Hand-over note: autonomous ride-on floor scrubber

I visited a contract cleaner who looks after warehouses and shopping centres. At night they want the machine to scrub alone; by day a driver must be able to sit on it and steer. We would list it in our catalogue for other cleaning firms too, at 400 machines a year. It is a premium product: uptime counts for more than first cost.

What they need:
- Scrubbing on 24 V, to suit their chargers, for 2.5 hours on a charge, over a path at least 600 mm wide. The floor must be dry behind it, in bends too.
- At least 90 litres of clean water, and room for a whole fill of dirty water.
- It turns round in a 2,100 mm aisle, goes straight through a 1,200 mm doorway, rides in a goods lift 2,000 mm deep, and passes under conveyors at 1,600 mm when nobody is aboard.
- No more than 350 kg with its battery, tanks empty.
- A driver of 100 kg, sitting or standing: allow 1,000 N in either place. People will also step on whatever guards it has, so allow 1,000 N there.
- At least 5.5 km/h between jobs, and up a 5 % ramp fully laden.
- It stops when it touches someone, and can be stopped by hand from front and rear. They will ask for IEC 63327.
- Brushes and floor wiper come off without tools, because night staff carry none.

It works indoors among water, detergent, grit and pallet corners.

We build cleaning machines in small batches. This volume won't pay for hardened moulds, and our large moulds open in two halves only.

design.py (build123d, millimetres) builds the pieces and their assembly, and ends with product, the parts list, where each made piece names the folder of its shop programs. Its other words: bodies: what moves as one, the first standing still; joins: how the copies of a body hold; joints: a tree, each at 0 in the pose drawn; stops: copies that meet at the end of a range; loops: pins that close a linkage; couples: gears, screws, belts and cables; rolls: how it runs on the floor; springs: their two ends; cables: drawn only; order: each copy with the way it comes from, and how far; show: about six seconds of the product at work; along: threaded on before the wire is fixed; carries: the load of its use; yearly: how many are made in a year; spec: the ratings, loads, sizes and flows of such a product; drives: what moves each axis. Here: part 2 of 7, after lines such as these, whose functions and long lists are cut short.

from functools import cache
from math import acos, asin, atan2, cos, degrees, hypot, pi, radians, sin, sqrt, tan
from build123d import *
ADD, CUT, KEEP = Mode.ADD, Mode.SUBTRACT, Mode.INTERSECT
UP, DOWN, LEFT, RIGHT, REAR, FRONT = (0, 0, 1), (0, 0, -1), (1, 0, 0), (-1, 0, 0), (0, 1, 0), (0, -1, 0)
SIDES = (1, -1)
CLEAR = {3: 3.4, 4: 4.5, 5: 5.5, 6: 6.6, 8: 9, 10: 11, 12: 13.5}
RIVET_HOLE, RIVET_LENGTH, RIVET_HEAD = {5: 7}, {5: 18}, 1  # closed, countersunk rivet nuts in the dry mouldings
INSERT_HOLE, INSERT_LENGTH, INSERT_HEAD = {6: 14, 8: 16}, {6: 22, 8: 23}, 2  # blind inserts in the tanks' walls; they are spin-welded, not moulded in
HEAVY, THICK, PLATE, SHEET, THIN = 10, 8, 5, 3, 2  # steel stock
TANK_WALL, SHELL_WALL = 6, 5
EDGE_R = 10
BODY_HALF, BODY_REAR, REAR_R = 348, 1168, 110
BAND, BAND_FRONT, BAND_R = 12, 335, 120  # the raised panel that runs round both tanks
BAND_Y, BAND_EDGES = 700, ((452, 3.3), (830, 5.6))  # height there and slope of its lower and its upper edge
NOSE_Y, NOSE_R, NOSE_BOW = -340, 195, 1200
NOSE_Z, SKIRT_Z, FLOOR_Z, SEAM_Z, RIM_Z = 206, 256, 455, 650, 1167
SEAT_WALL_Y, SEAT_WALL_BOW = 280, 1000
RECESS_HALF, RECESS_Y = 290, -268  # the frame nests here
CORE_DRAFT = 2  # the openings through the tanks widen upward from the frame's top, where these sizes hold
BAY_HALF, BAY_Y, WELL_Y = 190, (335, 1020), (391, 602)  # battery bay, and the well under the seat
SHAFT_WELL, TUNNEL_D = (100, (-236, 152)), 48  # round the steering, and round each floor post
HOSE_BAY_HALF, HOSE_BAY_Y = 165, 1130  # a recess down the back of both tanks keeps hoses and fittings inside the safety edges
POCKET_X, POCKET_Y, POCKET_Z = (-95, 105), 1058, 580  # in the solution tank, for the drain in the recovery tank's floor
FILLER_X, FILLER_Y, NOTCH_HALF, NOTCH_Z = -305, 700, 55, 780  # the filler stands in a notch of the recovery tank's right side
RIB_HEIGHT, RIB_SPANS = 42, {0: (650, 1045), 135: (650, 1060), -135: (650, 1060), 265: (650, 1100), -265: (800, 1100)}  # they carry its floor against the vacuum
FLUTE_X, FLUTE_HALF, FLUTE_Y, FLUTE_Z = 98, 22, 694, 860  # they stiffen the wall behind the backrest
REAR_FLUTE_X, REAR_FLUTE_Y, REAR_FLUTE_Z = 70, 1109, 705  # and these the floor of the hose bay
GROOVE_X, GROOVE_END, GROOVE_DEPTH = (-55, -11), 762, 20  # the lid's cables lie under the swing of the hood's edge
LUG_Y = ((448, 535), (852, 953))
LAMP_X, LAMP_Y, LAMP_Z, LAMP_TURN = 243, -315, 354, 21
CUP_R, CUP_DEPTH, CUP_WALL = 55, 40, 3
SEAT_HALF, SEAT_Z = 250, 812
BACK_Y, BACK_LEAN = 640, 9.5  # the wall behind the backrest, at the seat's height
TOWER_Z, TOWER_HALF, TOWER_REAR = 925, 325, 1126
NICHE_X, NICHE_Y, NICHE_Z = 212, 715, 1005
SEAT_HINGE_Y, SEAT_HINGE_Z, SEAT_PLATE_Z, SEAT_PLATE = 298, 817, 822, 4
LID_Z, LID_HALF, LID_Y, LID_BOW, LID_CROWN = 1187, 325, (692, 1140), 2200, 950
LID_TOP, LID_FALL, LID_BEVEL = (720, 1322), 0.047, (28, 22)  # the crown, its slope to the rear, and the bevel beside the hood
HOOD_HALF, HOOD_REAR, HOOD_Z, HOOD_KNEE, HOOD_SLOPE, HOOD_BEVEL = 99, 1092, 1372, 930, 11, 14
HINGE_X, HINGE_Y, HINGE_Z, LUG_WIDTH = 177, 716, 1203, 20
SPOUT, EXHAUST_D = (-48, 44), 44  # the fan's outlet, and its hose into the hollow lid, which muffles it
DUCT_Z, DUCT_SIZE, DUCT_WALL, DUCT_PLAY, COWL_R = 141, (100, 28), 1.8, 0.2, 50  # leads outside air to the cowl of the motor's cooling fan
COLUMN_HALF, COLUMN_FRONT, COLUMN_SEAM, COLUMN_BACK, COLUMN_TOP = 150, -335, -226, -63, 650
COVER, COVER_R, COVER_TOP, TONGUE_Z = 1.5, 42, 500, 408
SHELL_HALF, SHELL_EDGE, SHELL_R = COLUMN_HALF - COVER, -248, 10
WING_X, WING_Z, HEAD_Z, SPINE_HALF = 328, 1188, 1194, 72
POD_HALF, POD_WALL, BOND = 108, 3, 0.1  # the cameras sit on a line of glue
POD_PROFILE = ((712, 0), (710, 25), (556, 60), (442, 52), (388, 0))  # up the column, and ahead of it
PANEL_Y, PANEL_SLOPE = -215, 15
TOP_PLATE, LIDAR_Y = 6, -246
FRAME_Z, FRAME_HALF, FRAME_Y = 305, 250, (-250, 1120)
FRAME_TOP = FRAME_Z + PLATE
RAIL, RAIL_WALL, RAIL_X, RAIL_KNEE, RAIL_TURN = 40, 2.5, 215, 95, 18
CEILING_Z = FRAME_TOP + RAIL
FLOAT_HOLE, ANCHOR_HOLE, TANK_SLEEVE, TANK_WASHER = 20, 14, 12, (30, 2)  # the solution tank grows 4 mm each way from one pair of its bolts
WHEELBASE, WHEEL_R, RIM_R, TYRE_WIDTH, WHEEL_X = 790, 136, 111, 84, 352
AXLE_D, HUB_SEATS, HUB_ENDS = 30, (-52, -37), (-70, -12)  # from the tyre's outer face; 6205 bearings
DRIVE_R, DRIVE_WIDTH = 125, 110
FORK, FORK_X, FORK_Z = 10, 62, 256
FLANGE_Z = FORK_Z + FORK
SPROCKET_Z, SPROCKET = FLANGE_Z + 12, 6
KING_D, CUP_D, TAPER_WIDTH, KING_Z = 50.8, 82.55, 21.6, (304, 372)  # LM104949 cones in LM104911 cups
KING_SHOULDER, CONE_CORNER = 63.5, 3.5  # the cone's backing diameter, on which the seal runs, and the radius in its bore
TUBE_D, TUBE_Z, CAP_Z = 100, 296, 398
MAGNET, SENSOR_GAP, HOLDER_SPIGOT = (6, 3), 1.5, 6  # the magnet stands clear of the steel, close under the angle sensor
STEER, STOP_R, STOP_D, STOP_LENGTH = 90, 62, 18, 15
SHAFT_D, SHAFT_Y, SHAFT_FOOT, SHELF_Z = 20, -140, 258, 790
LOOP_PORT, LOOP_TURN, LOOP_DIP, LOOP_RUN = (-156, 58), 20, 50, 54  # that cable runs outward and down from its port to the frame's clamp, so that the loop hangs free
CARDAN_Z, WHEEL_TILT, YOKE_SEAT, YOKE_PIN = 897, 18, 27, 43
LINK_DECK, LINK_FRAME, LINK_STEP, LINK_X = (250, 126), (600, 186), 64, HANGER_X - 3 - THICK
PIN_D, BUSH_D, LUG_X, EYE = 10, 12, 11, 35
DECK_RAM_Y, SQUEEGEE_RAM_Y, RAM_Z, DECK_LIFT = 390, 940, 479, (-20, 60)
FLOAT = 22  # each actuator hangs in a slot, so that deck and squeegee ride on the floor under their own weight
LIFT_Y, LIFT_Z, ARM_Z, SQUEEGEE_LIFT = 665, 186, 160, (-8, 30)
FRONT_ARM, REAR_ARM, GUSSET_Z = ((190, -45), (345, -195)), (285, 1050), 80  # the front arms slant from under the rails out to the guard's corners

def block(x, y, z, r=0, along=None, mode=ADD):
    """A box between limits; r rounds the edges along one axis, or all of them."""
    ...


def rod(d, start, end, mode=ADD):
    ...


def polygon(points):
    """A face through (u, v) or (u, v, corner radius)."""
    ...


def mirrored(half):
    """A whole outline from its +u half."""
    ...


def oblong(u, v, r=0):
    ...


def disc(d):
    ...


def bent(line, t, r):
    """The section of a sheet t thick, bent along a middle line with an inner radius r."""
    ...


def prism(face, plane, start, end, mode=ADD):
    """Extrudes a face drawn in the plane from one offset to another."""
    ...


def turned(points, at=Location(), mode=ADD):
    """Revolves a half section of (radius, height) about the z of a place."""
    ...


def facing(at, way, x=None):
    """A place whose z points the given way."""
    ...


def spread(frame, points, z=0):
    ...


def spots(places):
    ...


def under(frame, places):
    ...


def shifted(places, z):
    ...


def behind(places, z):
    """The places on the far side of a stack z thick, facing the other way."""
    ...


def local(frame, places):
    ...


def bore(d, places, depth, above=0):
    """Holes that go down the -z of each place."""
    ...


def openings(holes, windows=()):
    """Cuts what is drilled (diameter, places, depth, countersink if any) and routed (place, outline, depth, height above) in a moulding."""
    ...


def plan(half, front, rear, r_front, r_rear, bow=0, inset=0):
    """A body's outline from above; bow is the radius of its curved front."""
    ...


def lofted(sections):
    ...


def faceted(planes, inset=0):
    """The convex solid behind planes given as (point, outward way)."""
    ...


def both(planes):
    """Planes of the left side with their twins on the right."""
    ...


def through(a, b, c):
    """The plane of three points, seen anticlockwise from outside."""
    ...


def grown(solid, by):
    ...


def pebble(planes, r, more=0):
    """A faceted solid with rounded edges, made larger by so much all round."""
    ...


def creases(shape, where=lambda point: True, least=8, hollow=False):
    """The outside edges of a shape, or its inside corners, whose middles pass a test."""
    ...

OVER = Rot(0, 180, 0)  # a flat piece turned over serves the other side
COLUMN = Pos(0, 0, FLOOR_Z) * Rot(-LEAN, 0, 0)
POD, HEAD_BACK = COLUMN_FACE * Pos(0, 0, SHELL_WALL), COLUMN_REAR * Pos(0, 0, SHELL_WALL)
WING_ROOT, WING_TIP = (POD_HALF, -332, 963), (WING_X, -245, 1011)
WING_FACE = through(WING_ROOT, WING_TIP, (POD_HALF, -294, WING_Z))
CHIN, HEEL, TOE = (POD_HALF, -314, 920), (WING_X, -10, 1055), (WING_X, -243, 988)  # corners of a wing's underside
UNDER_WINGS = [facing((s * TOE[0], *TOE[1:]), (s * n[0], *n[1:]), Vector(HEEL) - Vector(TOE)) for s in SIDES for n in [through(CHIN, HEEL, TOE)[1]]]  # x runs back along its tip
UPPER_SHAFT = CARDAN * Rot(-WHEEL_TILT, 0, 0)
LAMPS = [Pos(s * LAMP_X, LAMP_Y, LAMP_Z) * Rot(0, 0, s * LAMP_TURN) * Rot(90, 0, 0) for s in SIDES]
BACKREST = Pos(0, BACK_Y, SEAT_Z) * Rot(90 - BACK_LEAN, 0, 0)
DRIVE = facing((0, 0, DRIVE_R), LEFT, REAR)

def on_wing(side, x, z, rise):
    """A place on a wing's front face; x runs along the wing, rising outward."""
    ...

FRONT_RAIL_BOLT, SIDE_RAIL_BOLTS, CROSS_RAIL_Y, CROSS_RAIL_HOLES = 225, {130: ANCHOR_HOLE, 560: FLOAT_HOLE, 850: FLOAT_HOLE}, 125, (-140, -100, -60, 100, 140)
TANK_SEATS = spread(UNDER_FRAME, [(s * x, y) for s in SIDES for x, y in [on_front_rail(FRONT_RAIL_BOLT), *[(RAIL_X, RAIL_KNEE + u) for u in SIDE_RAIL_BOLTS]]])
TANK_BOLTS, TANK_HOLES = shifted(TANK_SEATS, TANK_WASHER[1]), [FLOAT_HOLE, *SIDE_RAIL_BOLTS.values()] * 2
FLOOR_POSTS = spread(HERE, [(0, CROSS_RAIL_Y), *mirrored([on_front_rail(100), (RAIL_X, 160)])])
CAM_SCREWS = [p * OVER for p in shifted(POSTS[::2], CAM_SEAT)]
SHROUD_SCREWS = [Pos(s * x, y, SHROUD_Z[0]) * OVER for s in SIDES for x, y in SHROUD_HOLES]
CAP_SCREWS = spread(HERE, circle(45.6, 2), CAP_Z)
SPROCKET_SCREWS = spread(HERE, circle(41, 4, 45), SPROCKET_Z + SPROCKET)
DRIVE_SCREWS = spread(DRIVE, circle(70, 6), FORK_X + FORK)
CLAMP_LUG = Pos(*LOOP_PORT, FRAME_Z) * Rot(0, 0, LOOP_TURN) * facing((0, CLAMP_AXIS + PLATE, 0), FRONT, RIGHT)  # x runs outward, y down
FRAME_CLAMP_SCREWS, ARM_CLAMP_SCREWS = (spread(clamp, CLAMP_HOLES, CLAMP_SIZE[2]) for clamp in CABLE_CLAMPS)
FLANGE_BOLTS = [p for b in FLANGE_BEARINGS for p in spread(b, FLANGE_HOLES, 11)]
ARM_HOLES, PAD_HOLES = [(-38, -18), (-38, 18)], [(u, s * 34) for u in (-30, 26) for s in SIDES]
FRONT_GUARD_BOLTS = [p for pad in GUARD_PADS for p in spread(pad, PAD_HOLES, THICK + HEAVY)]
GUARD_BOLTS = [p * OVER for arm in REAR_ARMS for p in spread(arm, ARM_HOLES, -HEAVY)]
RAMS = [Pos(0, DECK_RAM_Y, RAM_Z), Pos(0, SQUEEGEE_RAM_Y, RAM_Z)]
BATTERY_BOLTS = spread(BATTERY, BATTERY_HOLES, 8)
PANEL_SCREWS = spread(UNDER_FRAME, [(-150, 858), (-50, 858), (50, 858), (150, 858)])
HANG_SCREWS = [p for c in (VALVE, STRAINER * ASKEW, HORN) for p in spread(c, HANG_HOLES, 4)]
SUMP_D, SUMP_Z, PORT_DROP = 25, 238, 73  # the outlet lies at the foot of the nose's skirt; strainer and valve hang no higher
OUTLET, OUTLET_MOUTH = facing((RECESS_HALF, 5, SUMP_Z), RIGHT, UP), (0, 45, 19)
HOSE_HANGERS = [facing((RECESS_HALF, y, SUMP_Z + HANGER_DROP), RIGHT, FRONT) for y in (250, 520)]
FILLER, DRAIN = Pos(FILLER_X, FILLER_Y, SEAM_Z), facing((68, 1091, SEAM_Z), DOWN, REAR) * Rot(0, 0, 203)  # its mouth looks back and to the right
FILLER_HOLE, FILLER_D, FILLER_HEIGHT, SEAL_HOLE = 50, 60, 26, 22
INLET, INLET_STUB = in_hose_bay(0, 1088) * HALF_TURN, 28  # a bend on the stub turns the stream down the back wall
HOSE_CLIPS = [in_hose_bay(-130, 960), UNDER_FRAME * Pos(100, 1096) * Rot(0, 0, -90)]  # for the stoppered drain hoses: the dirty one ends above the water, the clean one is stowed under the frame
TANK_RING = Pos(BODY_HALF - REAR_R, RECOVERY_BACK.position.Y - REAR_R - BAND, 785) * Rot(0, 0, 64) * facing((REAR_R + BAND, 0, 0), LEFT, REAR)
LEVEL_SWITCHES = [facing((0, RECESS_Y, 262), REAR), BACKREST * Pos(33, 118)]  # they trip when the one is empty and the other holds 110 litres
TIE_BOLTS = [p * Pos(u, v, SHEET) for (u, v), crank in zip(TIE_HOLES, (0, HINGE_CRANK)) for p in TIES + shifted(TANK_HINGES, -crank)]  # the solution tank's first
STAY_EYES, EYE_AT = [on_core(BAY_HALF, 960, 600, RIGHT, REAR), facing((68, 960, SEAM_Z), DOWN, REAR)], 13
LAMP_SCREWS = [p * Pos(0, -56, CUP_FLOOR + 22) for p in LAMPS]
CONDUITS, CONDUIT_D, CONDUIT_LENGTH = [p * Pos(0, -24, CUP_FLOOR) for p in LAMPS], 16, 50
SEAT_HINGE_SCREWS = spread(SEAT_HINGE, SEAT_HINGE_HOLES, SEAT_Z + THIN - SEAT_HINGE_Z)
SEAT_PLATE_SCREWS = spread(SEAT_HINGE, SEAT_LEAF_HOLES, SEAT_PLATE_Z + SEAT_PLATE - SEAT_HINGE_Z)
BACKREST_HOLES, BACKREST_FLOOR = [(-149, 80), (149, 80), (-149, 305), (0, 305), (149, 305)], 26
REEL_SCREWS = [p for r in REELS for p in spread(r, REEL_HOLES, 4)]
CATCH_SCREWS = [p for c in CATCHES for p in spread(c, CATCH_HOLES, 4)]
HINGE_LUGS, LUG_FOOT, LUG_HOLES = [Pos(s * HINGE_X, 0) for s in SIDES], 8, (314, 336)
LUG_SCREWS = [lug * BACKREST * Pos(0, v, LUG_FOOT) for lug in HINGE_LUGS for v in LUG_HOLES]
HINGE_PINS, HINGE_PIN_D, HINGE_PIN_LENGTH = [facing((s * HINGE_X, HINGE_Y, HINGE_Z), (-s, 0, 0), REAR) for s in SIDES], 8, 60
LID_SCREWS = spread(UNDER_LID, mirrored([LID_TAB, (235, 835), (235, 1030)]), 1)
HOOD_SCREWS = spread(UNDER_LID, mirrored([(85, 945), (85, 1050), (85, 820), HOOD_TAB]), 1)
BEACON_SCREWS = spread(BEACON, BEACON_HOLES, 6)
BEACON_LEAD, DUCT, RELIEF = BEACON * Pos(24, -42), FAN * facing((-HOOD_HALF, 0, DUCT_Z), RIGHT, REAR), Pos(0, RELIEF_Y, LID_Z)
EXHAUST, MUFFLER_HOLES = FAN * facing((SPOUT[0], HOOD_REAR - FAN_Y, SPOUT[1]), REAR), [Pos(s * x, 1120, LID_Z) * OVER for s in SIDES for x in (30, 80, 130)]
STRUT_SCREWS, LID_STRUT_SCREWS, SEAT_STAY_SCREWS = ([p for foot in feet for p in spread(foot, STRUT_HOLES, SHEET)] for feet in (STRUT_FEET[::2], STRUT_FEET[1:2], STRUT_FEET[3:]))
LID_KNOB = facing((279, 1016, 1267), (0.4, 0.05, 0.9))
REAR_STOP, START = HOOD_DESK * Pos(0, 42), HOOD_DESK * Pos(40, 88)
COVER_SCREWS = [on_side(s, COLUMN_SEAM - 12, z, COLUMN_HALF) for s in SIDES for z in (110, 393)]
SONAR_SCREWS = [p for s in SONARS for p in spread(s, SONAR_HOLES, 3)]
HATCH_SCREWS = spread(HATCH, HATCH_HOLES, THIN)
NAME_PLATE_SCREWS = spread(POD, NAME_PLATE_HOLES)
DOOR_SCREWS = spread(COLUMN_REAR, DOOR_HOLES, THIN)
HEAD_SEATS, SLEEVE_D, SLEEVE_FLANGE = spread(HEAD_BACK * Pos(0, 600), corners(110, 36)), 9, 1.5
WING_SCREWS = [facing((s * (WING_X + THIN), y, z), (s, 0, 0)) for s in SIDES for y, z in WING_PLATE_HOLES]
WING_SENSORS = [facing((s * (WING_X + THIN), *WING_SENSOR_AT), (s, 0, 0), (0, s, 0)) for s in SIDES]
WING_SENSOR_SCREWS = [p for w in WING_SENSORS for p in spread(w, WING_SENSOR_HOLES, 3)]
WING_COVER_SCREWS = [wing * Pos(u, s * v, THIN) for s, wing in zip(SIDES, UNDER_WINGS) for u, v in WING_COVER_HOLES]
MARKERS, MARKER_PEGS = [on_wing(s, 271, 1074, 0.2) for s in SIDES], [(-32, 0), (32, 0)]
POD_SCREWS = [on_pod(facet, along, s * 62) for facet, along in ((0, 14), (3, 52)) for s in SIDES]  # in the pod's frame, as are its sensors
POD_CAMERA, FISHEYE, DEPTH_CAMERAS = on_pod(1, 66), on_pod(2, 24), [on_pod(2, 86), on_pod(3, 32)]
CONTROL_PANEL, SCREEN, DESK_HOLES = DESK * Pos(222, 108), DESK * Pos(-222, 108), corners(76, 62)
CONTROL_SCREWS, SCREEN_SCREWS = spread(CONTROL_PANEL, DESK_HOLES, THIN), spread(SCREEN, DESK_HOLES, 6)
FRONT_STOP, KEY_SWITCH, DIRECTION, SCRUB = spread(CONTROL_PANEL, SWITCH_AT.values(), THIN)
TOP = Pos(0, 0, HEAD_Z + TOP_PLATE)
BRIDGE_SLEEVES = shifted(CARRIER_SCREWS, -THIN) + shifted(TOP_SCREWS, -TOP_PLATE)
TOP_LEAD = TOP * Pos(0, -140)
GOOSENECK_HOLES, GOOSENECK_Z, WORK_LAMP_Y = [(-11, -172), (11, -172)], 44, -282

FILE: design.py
GOOSENECK_SCREWS = spread(TOP, GOOSENECK_HOLES, SHEET)
WORK_LAMP = TOP * Pos(0, WORK_LAMP_Y, GOOSENECK_Z + SHEET)
WORK_LAMP_SCREWS = behind([WORK_LAMP], SHEET)
BOOT, BOOT_D = UPPER_SHAFT * Pos(0, 0, (HEAD_Z - CARDAN_Z) / cos(radians(WHEEL_TILT))), 50

INSERTS = {  # by the copy that they are set in, and by thread
    "Solution tank-1": {8: [*shifted(TANK_SEATS, -PLATE - RAIL), *shifted(TIE_BOLTS[:4], -SHEET)], 6: [*HOSE_HANGERS, STAY_EYES[0]]},
    "Recovery tank-1": {8: shifted(TIE_BOLTS[4:], -SHEET), 6: [*shifted(SEAT_HINGE_SCREWS, -THIN), *spread(BACKREST, BACKREST_HOLES), *shifted(REEL_SCREWS, -4), *shifted(LUG_SCREWS, -LUG_FOOT),
                                                                  *shifted(STRUT_SCREWS, -SHEET), HOSE_CLIPS[0], STAY_EYES[1], TANK_RING]},
    **{f"Lamp cup-{k}": {6: shifted([p], -22)} for k, p in enumerate(LAMP_SCREWS, 1)}}
RIVET_NUTS = {
    "Lid-1": {5: shifted(LID_SCREWS, -SHEET - 1) + shifted(LID_STRUT_SCREWS, -SHEET)}, "Fan hood-1": {5: shifted(HOOD_SCREWS, -SHEET - 1) + shifted(BEACON_SCREWS, -6)},
    "Sensor head-1": {5: [*shifted(WING_SCREWS + WING_COVER_SCREWS + CONTROL_SCREWS, -THIN), *shifted(SCREEN_SCREWS, -6), *shifted(CATCH_SCREWS, -4)]}}
CLINCH_NUTS = {
    "Column shell-1": {5: behind(COVER_SCREWS, COVER + THIN) + behind(HEAD_SEATS, SHELL_WALL + THIN) + behind(DOOR_SCREWS, 2 * THIN), 4: behind(HATCH_SCREWS, 2 * THIN), 3: behind(SONAR_SCREWS[2:], 3 + THIN)},
    "Column cover-1": {3: behind(SONAR_SCREWS[:2], 3 + COVER) + behind(NAME_PLATE_SCREWS, SHELL_WALL + COVER)},
    "Wing plate-1": {4: behind(WING_SENSOR_SCREWS[:2], 3 + THIN)}, "Wing plate-2": {4: behind(WING_SENSOR_SCREWS[2:], 3 + THIN)},
    "Pod carrier-1": {4: behind(under(POD, POD_SCREWS), POD_WALL + THIN)}, "Seat hinge leaf-1": {5: behind(SEAT_PLATE_SCREWS, SEAT_PLATE + THIN)}}


# ======================================================================== Moulded skins: w = 0 is the outside, w = wall the room within
def inset_rows(rows, w):
    """Rows of (height, inset) of a wall, moved in by w."""
    leans = [atan2(b[1] - a[1], abs(b[0] - a[0])) for a, b in zip(rows, rows[1:])]
    way = 1 if rows[1][0] < rows[0][0] else -1
    return [(z + way * w * sin((a + b) / 2) / cos((a - b) / 2), inset + w * cos((a + b) / 2) / cos((a - b) / 2)) for (z, inset), a, b in zip(rows, [leans[0], *leans], [*leans, leans[-1]])]


def band(z_edge, slope, way, ramp, w):
    """The raised panel: from beyond the seam to a sloping edge, where it ramps into the side. way: 1 above the seam, -1 below."""
    section = lambda rise, inset: Pos(0, BAND_Y, z_edge + rise) * Rot(slope, 0, 0) * Pos(0, -BAND_Y) * plan(BODY_HALF + BAND, BAND_FRONT, BODY_REAR + BAND, BAND_R, REAR_R + BAND, inset=inset)
    return lofted([section(*row) for row in inset_rows([(-way * 340, 0), (0, 0), (way * ramp * 1.25, BAND * 1.25)], w)])


def lugs(rise, r, more):
    """They locate the recovery tank on the solution tank."""
    top = SEAM_Z + rise
    return [pebble([((0, 0, top), UP), ((0, 0, SEAM_Z - 50), DOWN), ((s * 400, 0, 0), (s, 0, 0)), ((s * (BODY_HALF - 14), 0, top), (-s, 0, 1.5)), ((0, y0, top), (0, -1, 1.5)), ((0, y1, top), (0, 1, 1.5))], r, more)
            for s in SIDES for y0, y1 in LUG_Y]


def core(outline, w):
    """An opening right through a tank; outline gives its section, grown by so much."""
    add(lofted([Pos(0, 0, z) * outline(w + (z - CEILING_Z) * tan(radians(CORE_DRAFT))) for z in (FRAME_Z, TOWER_Z)]), mode=CUT)


def well(half, y):
    return lambda more: oblong((-half - more, half + more), (y[0] - more, y[1] + more), 25 + more)


def hose_bay(w):
    block((-HOSE_BAY_HALF - w, HOSE_BAY_HALF + w), (HOSE_BAY_Y - w, 1300), (200, 1300), 10 + w, Axis.Z, CUT)


def keyhole(r, inset=0):
    """The outline of a headlamp's recess, about the lamp's centre."""
    chin, half, lean = r + 22 - inset, r * 0.56 - inset * 0.8, 0.27
    with BuildSketch() as outline:
        Circle(r - inset)
        add(polygon(mirrored([(half, -chin, r / 4 - inset), (half + lean * (chin - 15), -15)])))
        fillet([v for v in outline.vertices() if abs(hypot(v.X, v.Y) - r + inset) < 0.01 and v.Y < -1], r / 3 + inset)
    return outline.face()


def lamp_boss(side, w):
    boss = lofted([Pos(0, 0, -0.95 * w) * keyhole(72, 0.6 * w), Pos(0, -8, -56) * keyhole(98, 1.15 * w)])
    return boss.fillet(12 - w, boss.faces().sort_by(Axis.Z)[-1].edges()).moved(LAMPS[side < 0])


@cache
def solution_skin(w=0):
    edge = EDGE_R - 0.85 * w  # the powder gathers in the corners
    outline = lambda inset, rear=BODY_REAR: plan(BODY_HALF, NOSE_Y, rear, NOSE_R, REAR_R, NOSE_BOW, inset)
    with BuildPart() as hull:
        prism(outline(0), Plane.XY, NOSE_Z, SEAM_Z + 80)
        turned([(SEAT_WALL_BOW, FLOOR_Z, 36), (2000, FLOOR_Z), (2000, 900), (SEAT_WALL_BOW, 900)], Pos(0, SEAT_WALL_Y + SEAT_WALL_BOW) * Rot(0, 0, 90), CUT)
        chamfer(creases(hull.part, lambda p: FLOOR_Z - 1 < p.Z < SEAM_Z + 70), 30)
        fillet(creases(hull.part, lambda p: FLOOR_Z - 40 < p.Z < SEAM_Z + 70), 24)
    with BuildPart() as chin:  # what is taken from under the nose's crease
        crease = Pos(0, NOSE_Y, 286) * Rot(-4.5, 0, 0) * Pos(0, -NOSE_Y)
        add(Solid.make_box(900, 540, 200, Plane((-450, NOSE_Y - 60, -190))).moved(crease))
        add(lofted([crease * Pos(0, 0, z) * outline(inset, 400) for z, inset in inset_rows([(20, -20), (-14, 14), (-200, 50)], w)]), mode=CUT)
    with BuildPart() as recess:
        prism(plan(RECESS_HALF, RECESS_Y, 1400, 140, 60, NOSE_BOW, -w), Plane.XY, 100, CEILING_Z + w)
        block((-420, 420), (BODY_REAR - 52 - w, 1420), (100, CEILING_Z + w))
        fillet(creases(recess.part, hollow=True), 16 - w)
        fillet(creases(recess.part, lambda p: p.Z > CEILING_Z - 1 and p.Y < BODY_REAR), 8 + w)
    with BuildPart() as above:
        block((-450, 450), (0, 1300), (SEAM_Z - w, 900))
        add(lugs(13, 12, -w), mode=CUT)
        fillet(creases(above.part, lambda p: abs(p.X) < 400 and 400 < p.Y < 1000), 6 + w)
    with BuildPart() as skin:
        add([grown(hull.solid(), -w), band(*BAND_EDGES[0], -1, 24, w)])
        add(above.part, mode=CUT)
        fillet(creases(skin.part, lambda p: p.Z > 600, 38), edge)

        add(chin.part, mode=CUT)
        on_chin = lambda p: p.Y < 100 and NOSE_Z + 10 < p.Z < 300
        fillet(creases(skin.part, on_chin), 16 - w)
        fillet(creases(skin.part, on_chin, hollow=True), 10 + w)
        add([lamp_boss(s, w) for s in SIDES])
        fillet(creases(skin.part, lambda p: p.Y < -200, hollow=True), 6 + w)

        for s in SIDES:  # the bevel over the side blades
            add(pebble([((s * BODY_HALF, 0, 296), (-s * 40, 0, 22)), ((s * BODY_HALF, 225, 296), (-s, -0.5, 0.6)), ((s * 420, 0, 0), (s, 0, 0)), ((0, 0, 225), DOWN), ((0, 900, 0), REAR), ((0, 165, 0), FRONT)], 16, w), mode=CUT)
        fillet(creases(skin.part, lambda p: NOSE_Z + 10 < p.Z < 330 and p.Y > 150), edge)
        arch = polygon([(-100, 100), (-100, NOSE_Z - 83), (102, SKIRT_Z, 60), (610, SKIRT_Z, 60), (712, 298, 60), (1250, 322), (1250, 100)])
        prism(Face(arch.outer_wire().offset_2d(w)) if w else arch, Plane.YZ, -400, 400, CUT)
        fillet(creases(skin.part, lambda p: p.Z < SKIRT_Z and p.Y > 0 and abs(p.X) < 1), 30 - w)
        add(recess.part, mode=CUT)
        fillet(creases(skin.part, lambda p: p.Z < CEILING_Z + 10, 20), EDGE_R - w)
        for s in SIDES:
            block((s * (BODY_HALF - 24 - w), s * 400), (345 - w, 440 + w), (200, 286 + w), 5 + w, mode=CUT)
        fillet(creases(skin.part, lambda p: p.Z < 330, 20), EDGE_R - w)

        core(well(BAY_HALF, BAY_Y), w)
        core(well(*SHAFT_WELL), w)
        for x, y in spots(FLOOR_POSTS[1:]):
            core(lambda more: Pos(x, y) * disc(TUNNEL_D + 2 * more), w)
        hose_bay(w)
        block((POCKET_X[0] - w, POCKET_X[1] + w), (POCKET_Y - w, 1300), (POCKET_Z - w, 800), 14 + w, mode=CUT)
        seat = TONGUE_Z - 4
        add(pebble([((0, 0, seat), DOWN), ((0, 0, 600), UP), ((0, -400, 0), FRONT), ((0, -322, seat), (0, 1, -1)), *both([((92, 0, seat), (1, 0, -1.1))])], 4, w), mode=CUT)
        fillet(creases(skin.part, lambda p: abs(p.X) < 250 and p.Z > 340, 38), edge)
    return skin.part


@cache
def recovery_skin(w=0):
    wall_y = lambda z: BACK_Y + (z - SEAT_Z) * tan(radians(BACK_LEAN))
    with BuildPart() as base:
        prism(plan(BODY_HALF, SEAT_WALL_Y, BODY_REAR, 52, REAR_R, SEAT_WALL_BOW, w), Plane.XY, SEAM_Z + w, 950)
        split(bisect_by=Plane((0, 320, 845), z_dir=(0, -0.095, 1)).offset(-w), keep=Keep.BOTTOM)
        fillet(creases(base.part, lambda p: p.Z > 800), 14 - w)
        split(bisect_by=Plane.XZ.offset(-780))
        add(band(*BAND_EDGES[1], 1, 26, w))
        split(bisect_by=Plane.XY.offset(SEAM_Z + w))
        block((-SEAT_HALF - w, SEAT_HALF + w), (200, 740), (SEAT_Z - w, 1000), 3 + w, Axis.Y, CUT)
        fillet(creases(base.part, lambda p: p.Z > 800 and p.Y < 700 and abs(p.X) < SEAT_HALF + 10, 40), EDGE_R - w)
    with BuildPart() as tower:
        rows = ((SEAM_Z + w, BODY_HALF, BODY_REAR), (TOWER_Z, BODY_HALF, BODY_REAR), (RIM_Z, TOWER_HALF, TOWER_REAR))
        add(lofted([Pos(0, 0, z) * plan(half, wall_y(z), rear, 50, REAR_R, inset=w) for z, half, rear in rows]))
        split(bisect_by=Plane.XY.offset(RIM_Z - w), keep=Keep.BOTTOM)
        for s in SIDES:
            block((s * (NICHE_X - w), s * 400), (500, NICHE_Y + w), (NICHE_Z - w, 1300), 8 + w, mode=CUT)
        fillet(creases(tower.part, lambda p: p.Z > TOWER_Z + 10, 30), EDGE_R - w)
        block((GROOVE_X[0] - w, GROOVE_X[1] + w), (600, GROOVE_END + w), (RIM_Z - GROOVE_DEPTH - w, 1300), 8 + w, mode=CUT)
        fillet(creases(tower.part, lambda p: p.Z > RIM_Z - 30 and abs(p.X) < 80, 30), EDGE_R - 1 - w)
        for s in SIDES:
            block((s * FLUTE_X - FLUTE_HALF - w, s * FLUTE_X + FLUTE_HALF + w), (500, FLUTE_Y + w), (FLUTE_Z - w, 1300), 12 + w, mode=CUT)
        fillet(creases(tower.part, lambda p: FLUTE_Z - 10 < p.Z < RIM_Z - 30 and abs(p.X) < NICHE_X - 30 and p.Y < FLUTE_Y + 10, 30), EDGE_R - w)
    with BuildPart() as skin:
        add([base.part, tower.part])
        fillet(creases(skin.part, lambda p: p.Z > 800 and 600 < p.Y < 720, 38, hollow=True), 3 + w)
        core(well(BAY_HALF, WELL_Y), w)
        hose_bay(w)
        for s in SIDES:
            block((s * REAR_FLUTE_X - FLUTE_HALF - w, s * REAR_FLUTE_X + FLUTE_HALF + w), (REAR_FLUTE_Y - w, 1300), (REAR_FLUTE_Z - w, 1300), 8 + w, mode=CUT)
        fillet(creases(skin.part, lambda p: p.Y > REAR_FLUTE_Y - 10 and p.Z > SEAM_Z + 10 and abs(p.X) < HOSE_BAY_HALF + 10, 30), EDGE_R - w)
        block((-450, FILLER_X + NOTCH_HALF + w), (FILLER_Y - NOTCH_HALF - w, FILLER_Y + NOTCH_HALF + w), (600, NOTCH_Z + w), 14 + w, mode=CUT)
        add(lugs(14.5, 8, w), mode=CUT)
        top = SEAM_Z + RIB_HEIGHT
        for x, (front, end) in RIB_SPANS.items():
            flanks = [((x + s * 24, 0, SEAM_Z), (s, 0, 0.2)) for s in SIDES]
            add(pebble([((0, 0, top), UP), ((0, 0, 600), DOWN), ((0, front, SEAM_Z), (0, -1, 0.2)), ((0, end, SEAM_Z), (0, 1, 0.2)), *flanks], 10, w), mode=CUT)
        fillet(creases(skin.part, lambda p: p.Z < SEAT_Z + 1, 30), EDGE_R - w)
    return skin.part


def hinge_slots(w, r, mode):
    for s in SIDES:
        block((s * HINGE_X - 17 - w, s * HINGE_X + 17 + w), (600, HINGE_Y + 20 + w), (1100, HINGE_Z + 25 + w), r, mode=mode)


@cache
def lid_skin(w=0):
    with BuildPart() as skin:
        add(lofted([Pos(0, 0, LID_Z + rise) * plan(LID_HALF, 400, LID_Y[1], 0, 130, inset=rise / 5 + w) for rise in (-100, 170)]))
        prism(disc(2 * (LID_CROWN - w)), Plane((0, LID_TOP[0], LID_TOP[1] - LID_CROWN), x_dir=DOWN, z_dir=(0, 1, -LID_FALL)), -500, 600, KEEP)
        fillet(creases(skin.part, lambda p: p.Z > LID_Z and p.Y > 480), 66 - w)
        turned([(0, -200), (LID_BOW + 32 - w, -200), (LID_BOW - 32 - w, 200), (0, 200)], Pos(0, LID_Y[0] + LID_BOW, LID_Z), KEEP)
        fillet(creases(skin.part, lambda p: p.Z > LID_Z - 95), 22 - w)
        split(bisect_by=Plane.XY.offset(LID_Z + w))
        block((-HOOD_HALF - 3 - w, HOOD_HALF + 3 + w), (600, HOOD_REAR + 3 + w), (1100, 1400), 22 + w, Axis.Z, CUT)
        with BuildPart(mode=Mode.PRIVATE) as bevel:
            wide, deep = LID_BEVEL
            prism(polygon(mirrored([(HOOD_HALF + 3 - wide / 4, -1.25 * deep - 8), (HOOD_HALF + 3 + 2 * wide, deep - 8)])), Plane((0, *LID_TOP), x_dir=LEFT, z_dir=(0, -1, LID_FALL)), -500, 100)
        add(grown(bevel.solid(), w), mode=CUT)
        hinge_slots(w, 6 + w, CUT)
    return skin.part


@cache
def hood_skin(w=0):
    """The lid's raised centre, over the fan."""
    tail = HOOD_Z - (HOOD_REAR - HOOD_KNEE) * tan(radians(HOOD_SLOPE))
    with BuildPart() as skin:
        prism(polygon([(LID_Y[0], LID_Z), (HOOD_REAR, LID_Z), (HOOD_REAR, tail, 30), (HOOD_KNEE, HOOD_Z, 150), (764, HOOD_Z, 50), (717, 1342, 36)]), Plane.YZ, -HOOD_HALF, HOOD_HALF)
        chamfer(creases(skin.part, lambda p: p.Z > LID_Z + 1), HOOD_BEVEL)
        fillet(creases(skin.part, lambda p: p.Z > LID_Z + 1), 10)
    return grown(skin.solid(), -w)


@cache
def head_skin(w=0):
    planes = [((0, 0, 1260), UP), (HEAD_BACK.position, Plane(HEAD_BACK).z_dir), ((0, CHIN[1], CHIN[2] - 4), (0, HEEL[2] - TOE[2], TOE[1] - HEEL[1])),
              *both([((WING_X, 0, 0), LEFT), WING_FACE, through(WING_ROOT, CHIN, WING_TIP), through(CHIN, HEEL, TOE)])]
    with BuildPart() as skin:
        add(faceted(planes, w))
        fillet(creases(skin.part, lambda p: p.Z < 1240 and abs(p.X) > 100), 9 - w)
        split(bisect_by=Plane.XY.offset(HEAD_Z - w), keep=Keep.BOTTOM)
        for s in SIDES:
            with BuildPart(mode=Mode.PRIVATE) as shoulder:
                prism(polygon([(-400, WING_Z), (PANEL_Y, WING_Z, 60), (PANEL_Y + 300, WING_Z - 300 * tan(radians(PANEL_SLOPE))), (PANEL_Y + 300, 1300), (-400, 1300)]), Plane.YZ, s * SPINE_HALF, s * 400)
            add(grown(shoulder.solid(), w), mode=CUT)
            for place, section in ((on_wing(s, 218, 1085, 0.235), [(0, -5 - 1.1 * w), (44, 15 - 1.1 * w), (-44, 15 - 1.1 * w)]),  # the groove
                                   (on_wing(s, 218, WING_Z - 18, 0), [(-12, 8 - 1.2 * w), (42, -28 - 1.2 * w), (42, 20)])):  # the brow
                prism(polygon(section), Plane(place * facing((0, 0, 0), LEFT, REAR)), -150, 150, CUT)
        with BuildPart(mode=Mode.PRIVATE) as seat:
            block((-POD_HALF - 2 - w, POD_HALF + 2 + w), (300, 900), (-w, 150), 1 + w)
        add(seat.part.moved(POD), mode=CUT)
        if w:  # the powder fills the sharp corners beside the pod
            fillet(creases(skin.part, lambda p: abs(abs(p.X) - POD_HALF - 2 - w) < 0.1 and p.Y < -250, 38), 1)
    return skin.part


@cache
def pod_skin(w=0):
    """In the pod's own frame; it runs on behind its rim."""
    facets = [((0, u0, a0), (0, a1 - a0, u0 - u1)) for (u0, a0), (u1, a1) in zip(POD_PROFILE, POD_PROFILE[1:])]
    with BuildPart() as skin:
        add(faceted([*facets, ((0, 0, -20), DOWN), *both([((POD_HALF, 0, 0), (1, 0, 0.34))])], w))
        fillet(creases(skin.part, lambda p: p.Z > -15, 4), 8 - w)
    return skin.part


def cup_skin(w=0):
    """A headlamp's recess, in the lamp's frame; it runs on past its rim."""
    draft = tan(radians(3))
    cup = lofted([Pos(0, 0, z) * keyhole(CUP_R, w - z * draft) for z in (w - CUP_DEPTH, 10)])
    return cup.fillet(7 - w, cup.faces().sort_by(Axis.Z)[0].edges())


# ======================================================================== Mouldings: what is drilled and routed in each, then the pieces
def rivet_holes(nuts):
    return [(RIVET_HOLE[d], places, TANK_WALL + 3, RIVET_HOLE[d] + 2 * RIVET_HEAD) for d, places in nuts.items()]


def insert_holes(inserts):
    return [(INSERT_HOLE[d], places, TANK_WALL + 3, INSERT_HOLE[d] + 2 * INSERT_HEAD) for d, places in inserts.items()]


SOLUTION_HOLES = [*insert_holes(INSERTS["Solution tank-1"]), (SUMP_D, [OUTLET], 9), (FILLER_HOLE, [FILLER], 9), (SEAL_HOLE, LEVEL_SWITCHES[:1], 9), (CONDUIT_D, CONDUITS, CONDUIT_LENGTH + 10)]
WINDOW_SLANT = TANK_WALL / 2 * tan(radians(LAMP_TURN))
LAMP_WINDOWS = [lamp * Pos(0, 0, -TANK_WALL / 2) * (Pos(WINDOW_SLANT, 0) * keyhole(CUP_R) + Pos(-WINDOW_SLANT, 0) * keyhole(CUP_R)).face() for lamp in LAMPS]  # a mould of two halves can't draw the recesses, so they are welded in
RECOVERY_HOLES = [*insert_holes(INSERTS["Recovery tank-1"]), (38, [DRAIN, INLET], 9), (SEAL_HOLE, LEVEL_SWITCHES[1:], 9)]
RECOVERY_WINDOWS = [(Pos(0, 935, RIM_Z), oblong((-230, 230), (-125, 125), 60), 9, 2)]
LID_HOLES = [*rivet_holes(RIVET_NUTS["Lid-1"]), (HINGE_PIN_D - 0.1, shifted(HINGE_PINS, HINGE_X - HOOD_HALF - 3), 102), (8, [LID_KNOB], 8),
             (EXHAUST_D + 0.5, behind([EXHAUST], -3), 8), (20, MUFFLER_HOLES, 7)]  # the exhaust leaves downward behind the seal
HOOD_HOLES = [*rivet_holes(RIVET_NUTS["Fan hood-1"]), (22.5, [REAR_STOP, START], 8), (12, [BEACON_LEAD], 8), (EXHAUST_D + 0.5, [EXHAUST], 8)]
duct_outline = lambda inset: oblong(*[(inset - size / 2, size / 2 - inset) for size in DUCT_SIZE], 12 - inset)
HOOD_WINDOWS = [(Pos(0, 0, LID_Z) * OVER, oblong((-75, 75), (720, 1068), 15), 8, 2), (DUCT, duct_outline(0), 8, 2)]  # the motor's cooling air comes in by the duct, and leaves by the floor ahead of the lid plate
HEAD_HOLES = [*rivet_holes(RIVET_NUTS["Sensor head-1"]),
              (32, shifted([FRONT_STOP, KEY_SWITCH, DIRECTION, SCRUB], -THIN), 8), (50, [SCREEN], 8), (SLEEVE_D + 1, HEAD_SEATS + BRIDGE_SLEEVES, 8), (6, [p for m in MARKERS for p in spread(m, MARKER_PEGS)], 8), (10, MARKERS, 8),
              (24, [POD * Pos(0, 610), TOP_LEAD * Pos(0, 0, -TOP_PLATE)], 8), (BOOT_D, [BOOT * Pos(0, 0, 9)], 25), (10, shifted(WING_SENSOR_SCREWS, -THIN - 3), 8), (24, shifted(WING_SENSORS, -THIN), 8)]
HEAD_WINDOWS = [(COLUMN * Pos(0, 0, z) * OVER, plan(COLUMN_HALF + 1, front, rear, r, SHELL_R), 100, 2) for z, front, rear, r in ((432, COLUMN_FRONT, -190, COVER_R - 4), (475, -215, COLUMN_BACK, SHELL_R))]
WING_WINDOWS = [(wing * Pos(105, -s * 90), oblong((-80, 80), (-50, 50), 20), 8, 2) for s, wing in zip(SIDES, UNDER_WINGS)]  # they lay the plugs behind panel and screen open
POD_HOLES = [(CLEAR[4], POD_SCREWS, 5), (14, [FISHEYE], 5)]
POD_WINDOWS = [(POD_CAMERA, oblong((-20, 20), (-20, 20), 6), 5, 2), *[(p, oblong((-38, 38), (-9, 9), 8), 5, 2) for p in DEPTH_CAMERAS]]
CUP_HOLES = [*insert_holes({6: local(LAMPS[0], INSERTS["Lamp cup-1"][6])}), (CONDUIT_D, local(LAMPS[0], CONDUITS[:1]), 6)]


def moulding(skin, wall, holes, windows=()):
    with BuildPart() as piece:
        add(skin())
        add(skin(wall), mode=CUT)
        openings(holes, windows)
    return piece.part


def make_solution_tank():
    with BuildPart() as tank:
        add(moulding(solution_skin, TANK_WALL, SOLUTION_HOLES))
        for window in LAMP_WINDOWS:
            extrude(window, 10, dir=REAR, both=True, mode=CUT)
    return tank.part


def make_recovery_tank():
    return moulding(recovery_skin, TANK_WALL, RECOVERY_HOLES, RECOVERY_WINDOWS)


def make_lid():
    return moulding(lid_skin, SHELL_WALL, LID_HOLES)


def make_fan_hood():
    return moulding(hood_skin, SHELL_WALL, HOOD_HOLES, HOOD_WINDOWS)


def make_sensor_head():
    return moulding(head_skin, SHELL_WALL, HEAD_HOLES, HEAD_WINDOWS + WING_WINDOWS)


def make_sensor_pod():
    with BuildPart() as pod:
        add(moulding(pod_skin, POD_WALL, POD_HOLES, POD_WINDOWS))
        split(bisect_by=Plane.XY.offset(0.2))
    return pod.part


def make_lamp_cup():
    with BuildPart() as cup:
        add(moulding(cup_skin, CUP_WALL, CUP_HOLES))
        split(bisect_by=Plane.XY, keep=Keep.BOTTOM)
    return cup.part


def make_lamp_conduit():  # takes a headlamp's lead through the water
    with BuildPart() as tube:
        with BuildSketch():
            Circle(CONDUIT_D / 2)
            Circle(CONDUIT_D / 2 - 3, mode=CUT)
        extrude(amount=-CONDUIT_LENGTH)
    return tube.part


# ======================================================================== Frame: one weldment
CABLE_PORTS = [LOOP_PORT, (172, 215), (-172, 215), (-95, 925), (140, 55)]


def make_frame_plate():
    rx, ry = REAR_ARM
    with BuildPart() as plate:
        with BuildSketch(Plane.XY.offset(FRAME_Z)):
            add(polygon(mirrored([(140, FRAME_Y[0], 40), (FRAME_HALF, -120, 30), (FRAME_HALF, ry - 90, 20), (rx, ry - 50, 20), (rx, FRAME_Y[1], 30)])))
            Circle(TUBE_D / 2 + 0.2, mode=CUT)
            with Locations((0, SHAFT_Y)):
                Circle(15, mode=CUT)
            with Locations([(0, ram.position.Y - 20) for ram in RAMS]):
                RectangleRounded(52, 96, 12, mode=CUT)
            with Locations([(s * 77, 235) for s in SIDES]):
                RectangleRounded(110, 130, 30, mode=CUT)
            with Locations((0, 645)):
                RectangleRounded(150, 260, 30, mode=CUT)
            with Locations(*CABLE_PORTS):
                Circle(17, mode=CUT)
        extrude(amount=PLATE)
        for d, seat in zip(TANK_HOLES, TANK_SEATS):
            bore(d, [seat], PLATE)
        bore(CLEAR[8], GUARD_BOLTS + BATTERY_BOLTS, 15)
        bore(CLEAR[10], FLANGE_BOLTS[:2] + CAM_SCREWS + FRONT_GUARD_BOLTS, 30)
        bore(CLEAR[5], PANEL_SCREWS, 6)
        bore(5, HANG_SCREWS + SHROUD_SCREWS, 45)
        bore(6, HOSE_CLIPS[1:], 70)
    return plate.part

def make_pivot_doubler():
    """Carries the drive wheel's push from the pivot tube to the rails."""
    on_rail = lambda y: (RAIL_X - (RAIL_KNEE - y) * tan(radians(RAIL_TURN)) - RAIL / 2 / cos(radians(RAIL_TURN)), y)
    rear = CROSS_RAIL_Y - RAIL / 2
    outline = polygon(mirrored([on_rail(-70), on_rail(25), (112, 25, 10), (112, rear - 10, 10), (50, rear - 10), (40, rear)]))
    return flat(outline, THICK, [(TUBE_D + 0.4, [(0, 0)]), (10, spots(SHROUD_SCREWS[1::2]))])


def pad_outline():
    return oblong((-44, 40), (-48, 48), 14)


def make_guard_pad():
    """Lies under a front rail, and takes the guard's bolts."""
    return flat(pad_outline(), THICK, [(10, PAD_HOLES)])


def make_steering_stop():
    with BuildPart() as peg:
        rod(STOP_D, (0, 0, 0), (0, 0, STOP_LENGTH))
    return peg.part


def box_tube(x, y, along):
    """A length of rail with its middle line on the x, y or z axis."""
    with BuildSketch() as section:
        RectangleRounded(RAIL, RAIL, 2 * RAIL_WALL)
        RectangleRounded(RAIL - 2 * RAIL_WALL, RAIL - 2 * RAIL_WALL, RAIL_WALL, mode=CUT)
    prism(section.face(), along, x, y)


RAIL_LENGTHS = {"side": FRAME_Y[1] - 10 - RAIL_KNEE, "front": 335, "cross": 2 * RAIL_X - RAIL}


def make_side_rail():
    with BuildPart() as rail:
        box_tube(-10, RAIL_LENGTHS["side"], Plane.ZX)
        split(bisect_by=Plane((0, 0, 0), z_dir=(tan(radians(RAIL_TURN / 2)), 1, 0)))
        for u, d in SIDE_RAIL_BOLTS.items():
            bore(d, [Pos(0, u, RAIL)], 2 * RAIL)
    return rail.part


def make_front_rail():
    with BuildPart() as rail:
        box_tube(-RAIL_LENGTHS["front"], 10, Plane.ZX)
        split(bisect_by=Plane((0, 0, 0), z_dir=(tan(radians(RAIL_TURN / 2)), -1, 0)))
        bore(FLOAT_HOLE, [Pos(0, -FRONT_RAIL_BOLT, RAIL)], 2 * RAIL)
    return rail.part


def make_cross_rail():
    with BuildPart() as rail:
        box_tube(-RAIL_LENGTHS["cross"] / 2, RAIL_LENGTHS["cross"] / 2, Plane.YZ)
        bore(24, [facing((x, RAIL, 0), REAR) for x in CROSS_RAIL_HOLES], 2 * RAIL)
    return rail.part


CUP_SEATS = (KING_Z[0] + TAPER_WIDTH, KING_Z[1] - TAPER_WIDTH)
TUBE_BORE_R, CAP_THREAD = (CUP_D - 0.05) / 2, 12
TUBE_SECTION = [(TUBE_BORE_R + 0.5, TUBE_Z), (TUBE_D / 2, TUBE_Z), (TUBE_D / 2, KING_Z[1]), (TUBE_BORE_R + 0.5, KING_Z[1]), (TUBE_BORE_R, KING_Z[1] - 0.5), (TUBE_BORE_R, CUP_SEATS[1]),
                (36, CUP_SEATS[1]), (36, CUP_SEATS[0]), (TUBE_BORE_R, CUP_SEATS[0]), (TUBE_BORE_R, TUBE_Z + 0.5)]


def revolved(section, *cross_holes):
    """A turned piece about z, with (diameter, place, depth) drilled afterwards."""
    with BuildPart() as piece:
        with BuildSketch(Plane.XZ):
            add(polygon(section))
        revolve(axis=Axis.Z)
        for d, place, depth in cross_holes:
            bore(d, [place], depth)
    return piece.part


def make_pivot_tube():
    ends = shifted(CAP_SCREWS, KING_Z[1] - CAP_Z)
    return revolved(TUBE_SECTION, *[hole for p in ends for hole in ((4, p, CAP_THREAD), (3.3, p, CAP_THREAD + 3))])


POST_D, POST_THREAD = 25, 26


def make_column_post():
    end = [(POST_D / 2, 0), (5, 0), (5, POST_THREAD), (4.25, POST_THREAD), (4.25, POST_THREAD + 7), (0, POST_THREAD + 9.5)]
    return revolved([*[(r, FRAME_TOP + depth) for r, depth in reversed(end)], *[(r, FLOOR_Z - depth) for r, depth in end]])


FLOOR_POST_D, FLOOR_THREAD = 20, 16


def make_floor_post():
    """Stands on a rail, and carries the floor plate through a tunnel in the tank."""
    return revolved([(0, CEILING_Z), (FLOOR_POST_D / 2, CEILING_Z), (FLOOR_POST_D / 2, FLOOR_Z), (3, FLOOR_Z), (3, FLOOR_Z - FLOOR_THREAD), (2.5, FLOOR_Z - FLOOR_THREAD), (2.5, FLOOR_Z - FLOOR_THREAD - 5), (0, FLOOR_Z - FLOOR_THREAD - 6.5)])


def flat(outline, t, holes=()):
    """A flat cut piece on z = 0, with holes as (diameter, centres)."""
    with BuildPart() as piece:
        with BuildSketch():
            add(outline)
            for d, centres in holes:
                with Locations(*centres):
                    Circle(d / 2, mode=CUT)
        extrude(amount=t)
    return piece.part


def make_axle_mount():
    outline = polygon([(WHEELBASE - 95, FRAME_Z), (WHEELBASE - 95, FRAME_Z - 30, 20), (WHEELBASE - 30, WHEEL_R - 34, 25), (WHEELBASE + 30, WHEEL_R - 34, 25), (WHEELBASE + 95, FRAME_Z - 30, 20), (WHEELBASE + 95, FRAME_Z)])
    return flat(outline, THICK, [(AXLE_D + 0.3, [(WHEELBASE, WHEEL_R)]), (60, [(WHEELBASE, 240)])])


def make_link_hanger():
    y, z = LINK_FRAME
    outline = polygon([(y - 26, FRAME_Z), (y - 26, z - 24, 20), (LIFT_Y + 26, LIFT_Z - 24, 20), (LIFT_Y + 55, FRAME_Z)])
    return flat(outline, PLATE, [(PIN_D + 0.2, [(y, z), (y, z + LINK_STEP), (LIFT_Y, LIFT_Z)])])


def make_actuator_gallows():
    foot = FRAME_TOP - RAM_Z
    with BuildSketch() as outline:
        add(polygon([(-16, -13, 6), (30, -13, 5), (30, foot), (72, foot), (62, FLOAT + 18, 25), (-16, FLOAT + 18, 16)]))
        with Locations((0, FLOAT / 2 + 0.25)):
            SlotCenterToCenter(FLOAT, PIN_D + 0.5, rotation=90, mode=CUT)
    return flat(outline.face(), PLATE)


AXLE_SHOULDER, AXLE_GROOVE, AXLE_END = WHEEL_X + HUB_SEATS[0] - 15, WHEEL_X + HUB_SEATS[1] + 15, WHEEL_X + HUB_SEATS[1] + 21
JOURNAL_R = 24.98 / 2  # 25 g6: the 6205s slide on
AXLE_HALF = [(AXLE_D / 2, AXLE_SHOULDER), (JOURNAL_R, AXLE_SHOULDER), (JOURNAL_R, AXLE_GROOVE), (11.95, AXLE_GROOVE), (11.95, AXLE_GROOVE + 1.3),  # DIN 471 groove
             (JOURNAL_R, AXLE_GROOVE + 1.3), (JOURNAL_R, AXLE_END - 1), (JOURNAL_R - 1, AXLE_END), (0, AXLE_END)]


def make_rear_axle():
    return revolved([*[(r, -z) for r, z in reversed(AXLE_HALF)], *AXLE_HALF])


# ======================================================================== Rear wheels
HUB_R, CORE_R, WEB_Z, WHEEL_PARTING, RIM_WALL, WHEEL_RIBS = 45, 20, (-40, -33), -36, 7, 8


@cache
def wheel_casting():
    """The wheel's centre before boring."""
    lean = lambda z: abs(z - WHEEL_PARTING) * tan(radians(2))
    back, face, (hub_in, hub_out), inner = 1 - TYRE_WIDTH, -1, HUB_ENDS, RIM_R - RIM_WALL - 2
    with BuildPart() as centre:
        turned([(CORE_R, WHEEL_PARTING), (CORE_R + lean(hub_in), hub_in), (HUB_R - lean(hub_in), hub_in), (HUB_R, WEB_Z[0], 5), (inner, WEB_Z[0], 5), (inner + lean(back), back), (RIM_R + 1 - lean(back), back), (RIM_R + 1, WHEEL_PARTING),
                (RIM_R + 1 - lean(face), face), (inner + lean(face), face), (inner, WEB_Z[1], 5), (HUB_R, WEB_Z[1], 5), (HUB_R - lean(hub_out), hub_out), (CORE_R + lean(hub_out), hub_out)])
        rib = faceted([((0, 0, WEB_Z[1] - 2), DOWN), ((HUB_R - 6, 0, 0), RIGHT), ((inner + 4, 0, 0), LEFT), ((HUB_R, 0, hub_out - 3), (-0.1, 0, 1)), *[((0, s * 2.5, hub_out), (0, s, 0.035)) for s in SIDES]])
        with PolarLocations(0, WHEEL_RIBS, start_angle=10):
            add(rib)
        fillet(creases(centre.part, hollow=True), 2.5)
    return centre.part


SEAT_R, CAP_GROOVE, CAP_BARB = 51.98 / 2, (HUB_ENDS[1] - 7, HUB_ENDS[1] - 4), 0.4  # 52 N7, for two 6205
HUB_BORE = [(SEAT_R + 0.5, HUB_ENDS[0]), (SEAT_R, HUB_ENDS[0] + 0.5), (SEAT_R, HUB_SEATS[0]), (23, HUB_SEATS[0]), (23, HUB_SEATS[1]), (SEAT_R, HUB_SEATS[1]), (SEAT_R, HUB_ENDS[1] - 0.5), (SEAT_R + 0.5, HUB_ENDS[1])]


def make_wheel_centre():
    with BuildPart() as centre:
        add(wheel_casting())
        turned([(0, HUB_ENDS[0]), *HUB_BORE, (0, HUB_ENDS[1])], mode=CUT)
        rod(2 * (SEAT_R + 2 * CAP_BARB), (0, 0, CAP_GROOVE[0]), (0, 0, CAP_GROOVE[1]), CUT)
    return centre.part


def tyre_outside():
    return [(RIM_R - 1, -TYRE_WIDTH + 1), (WHEEL_R - 1, -TYRE_WIDTH + 1, 8), (WHEEL_R, WHEEL_PARTING), (WHEEL_R - 1, -1, 8), (RIM_R - 1, -1)]


def make_rear_tyre():
    with BuildPart() as tyre:
        turned(tyre_outside())
        add(wheel_casting(), mode=CUT)
    return tyre.part


CAP_NECK_R, CAP_CATCH, CAP_FINGER = SEAT_R - 0.1, (CAP_GROOVE[1] - 0.8, CAP_GROOVE[1] + 0.1), (7, 1.2)  # the barb's back slope, and a finger's width and thickness
CAP_SKIRT_R = CAP_NECK_R - CAP_FINGER[1]
CAP_SECTION = [(0, HUB_ENDS[1]), (CAP_SKIRT_R, HUB_ENDS[1]), (CAP_SKIRT_R, CAP_GROOVE[0]), (25.7, CAP_GROOVE[0]), (SEAT_R + CAP_BARB, CAP_CATCH[0] - 0.3), (SEAT_R + CAP_BARB, CAP_CATCH[0]), (CAP_NECK_R, CAP_CATCH[1]),
               (CAP_NECK_R, HUB_ENDS[1]), (42, HUB_ENDS[1]), (42, HUB_ENDS[1] + 3), (39, HUB_ENDS[1] + 6), (0, HUB_ENDS[1] + 6)]


def make_hub_cap():
    """Four fingers snap into the hub's groove; their barbs slope both ways, so a hand puts it on and pulls it off."""
    with BuildPart() as cap:
        turned(CAP_SECTION)
        with BuildSketch(Plane.XY.offset(CAP_GROOVE[0])):
            with PolarLocations(0, 4), Locations((CAP_FINGER[0] / 2, CAP_FINGER[0] / 2)):
                Rectangle(SEAT_R, SEAT_R, align=Align.MIN)
        extrude(amount=HUB_ENDS[1] - CAP_GROOVE[0], mode=CUT)
    return cap.part


SPACER_SECTION = [(12.7, HUB_SEATS[0]), (15.2, HUB_SEATS[0]), (15.2, HUB_SEATS[1]), (12.7, HUB_SEATS[1])]


def make_bearing_spacer():
    return revolved(SPACER_SECTION)


# ======================================================================== Steering
KING_TOP, KING_THREAD = KING_Z[1] + 17, (50, 1.5)
CONE_SEATS = (KING_D + 0.03) / 2, KING_D / 2  # the lower cone is pressed on; the upper one is a push fit, so that the nut sets the play
KING_SECTION = [(0, FLANGE_Z - 6), (19.5, FLANGE_Z - 6), (20, FLANGE_Z - 5.5), (20, FLANGE_Z), (49.5, FLANGE_Z), (49.5, SPROCKET_Z), (KING_SHOULDER / 2, SPROCKET_Z),
                (KING_SHOULDER / 2, KING_Z[0] - 1), (KING_SHOULDER / 2 - 0.4, KING_Z[0]), (CONE_SEATS[0], KING_Z[0]),
                (CONE_SEATS[0], CUP_SEATS[0] + 1), (CONE_SEATS[1], CUP_SEATS[0] + 2), (CONE_SEATS[1], KING_Z[1] - 4.5), (25, KING_Z[1] - 3), (23.8, KING_Z[1] - 3), (23.8, KING_Z[1]), (25, KING_Z[1]), (25, KING_TOP - 1), (24, KING_TOP), (0, KING_TOP)]


def make_kingpin():
    return revolved(KING_SECTION, *[(CLEAR[8], p, 20) for p in SPROCKET_SCREWS], (HOLDER_SPIGOT, Pos(0, 0, KING_TOP), 8))


MAGNET_Z = CAP_Z - SENSOR_GAP - MAGNET[1]
HOLDER_SECTION = [(0, KING_TOP - 7), (HOLDER_SPIGOT / 2 - 0.5, KING_TOP - 7), (HOLDER_SPIGOT / 2 - 0.03, KING_TOP - 6.5), (HOLDER_SPIGOT / 2 - 0.03, KING_TOP), (4.5, KING_TOP), (4.5, MAGNET_Z + 2),
                  (MAGNET[0] / 2 + 0.05, MAGNET_Z + 2), (MAGNET[0] / 2 + 0.05, MAGNET_Z), (0, MAGNET_Z)]


def make_magnet_holder():
    return revolved(HOLDER_SECTION)


def make_drive_fork():
    with BuildPart() as fork:
        prism(bent([(-52, FORK_Z + FORK / 2), (FORK_X + FORK / 2, FORK_Z + FORK / 2), (FORK_X + FORK / 2, 20)], FORK, 2 * FORK), Plane.XZ, -100, 100)
        with BuildSketch(Plane.YZ) as outline:
            add(polygon(mirrored([(55, FLANGE_Z + 1), (55, 222), (78, DRIVE_R + 36)])))
            with Locations((0, DRIVE_R)):
                Circle(86)
        extrude(amount=100, both=True, mode=KEEP)
        bore(112.4, [DRIVE * Pos(0, 0, FORK_X + FORK)], FORK)
        bore(CLEAR[8], DRIVE_SCREWS, FORK)
        bore(40.3, [Pos(0, 0, FLANGE_Z)], FORK)
        bore(8, SPROCKET_SCREWS, 30)
    return fork.part


def make_clamp_lug():
    """Stands under the frame plate, and carries the clamp at the loop's fixed end"""
    return flat(polygon([(12, 0), (58, 0), (58, 64, 8), (12, 64, 8)]), PLATE, [(6, spots(local(CLAMP_LUG, FRAME_CLAMP_SCREWS)))])
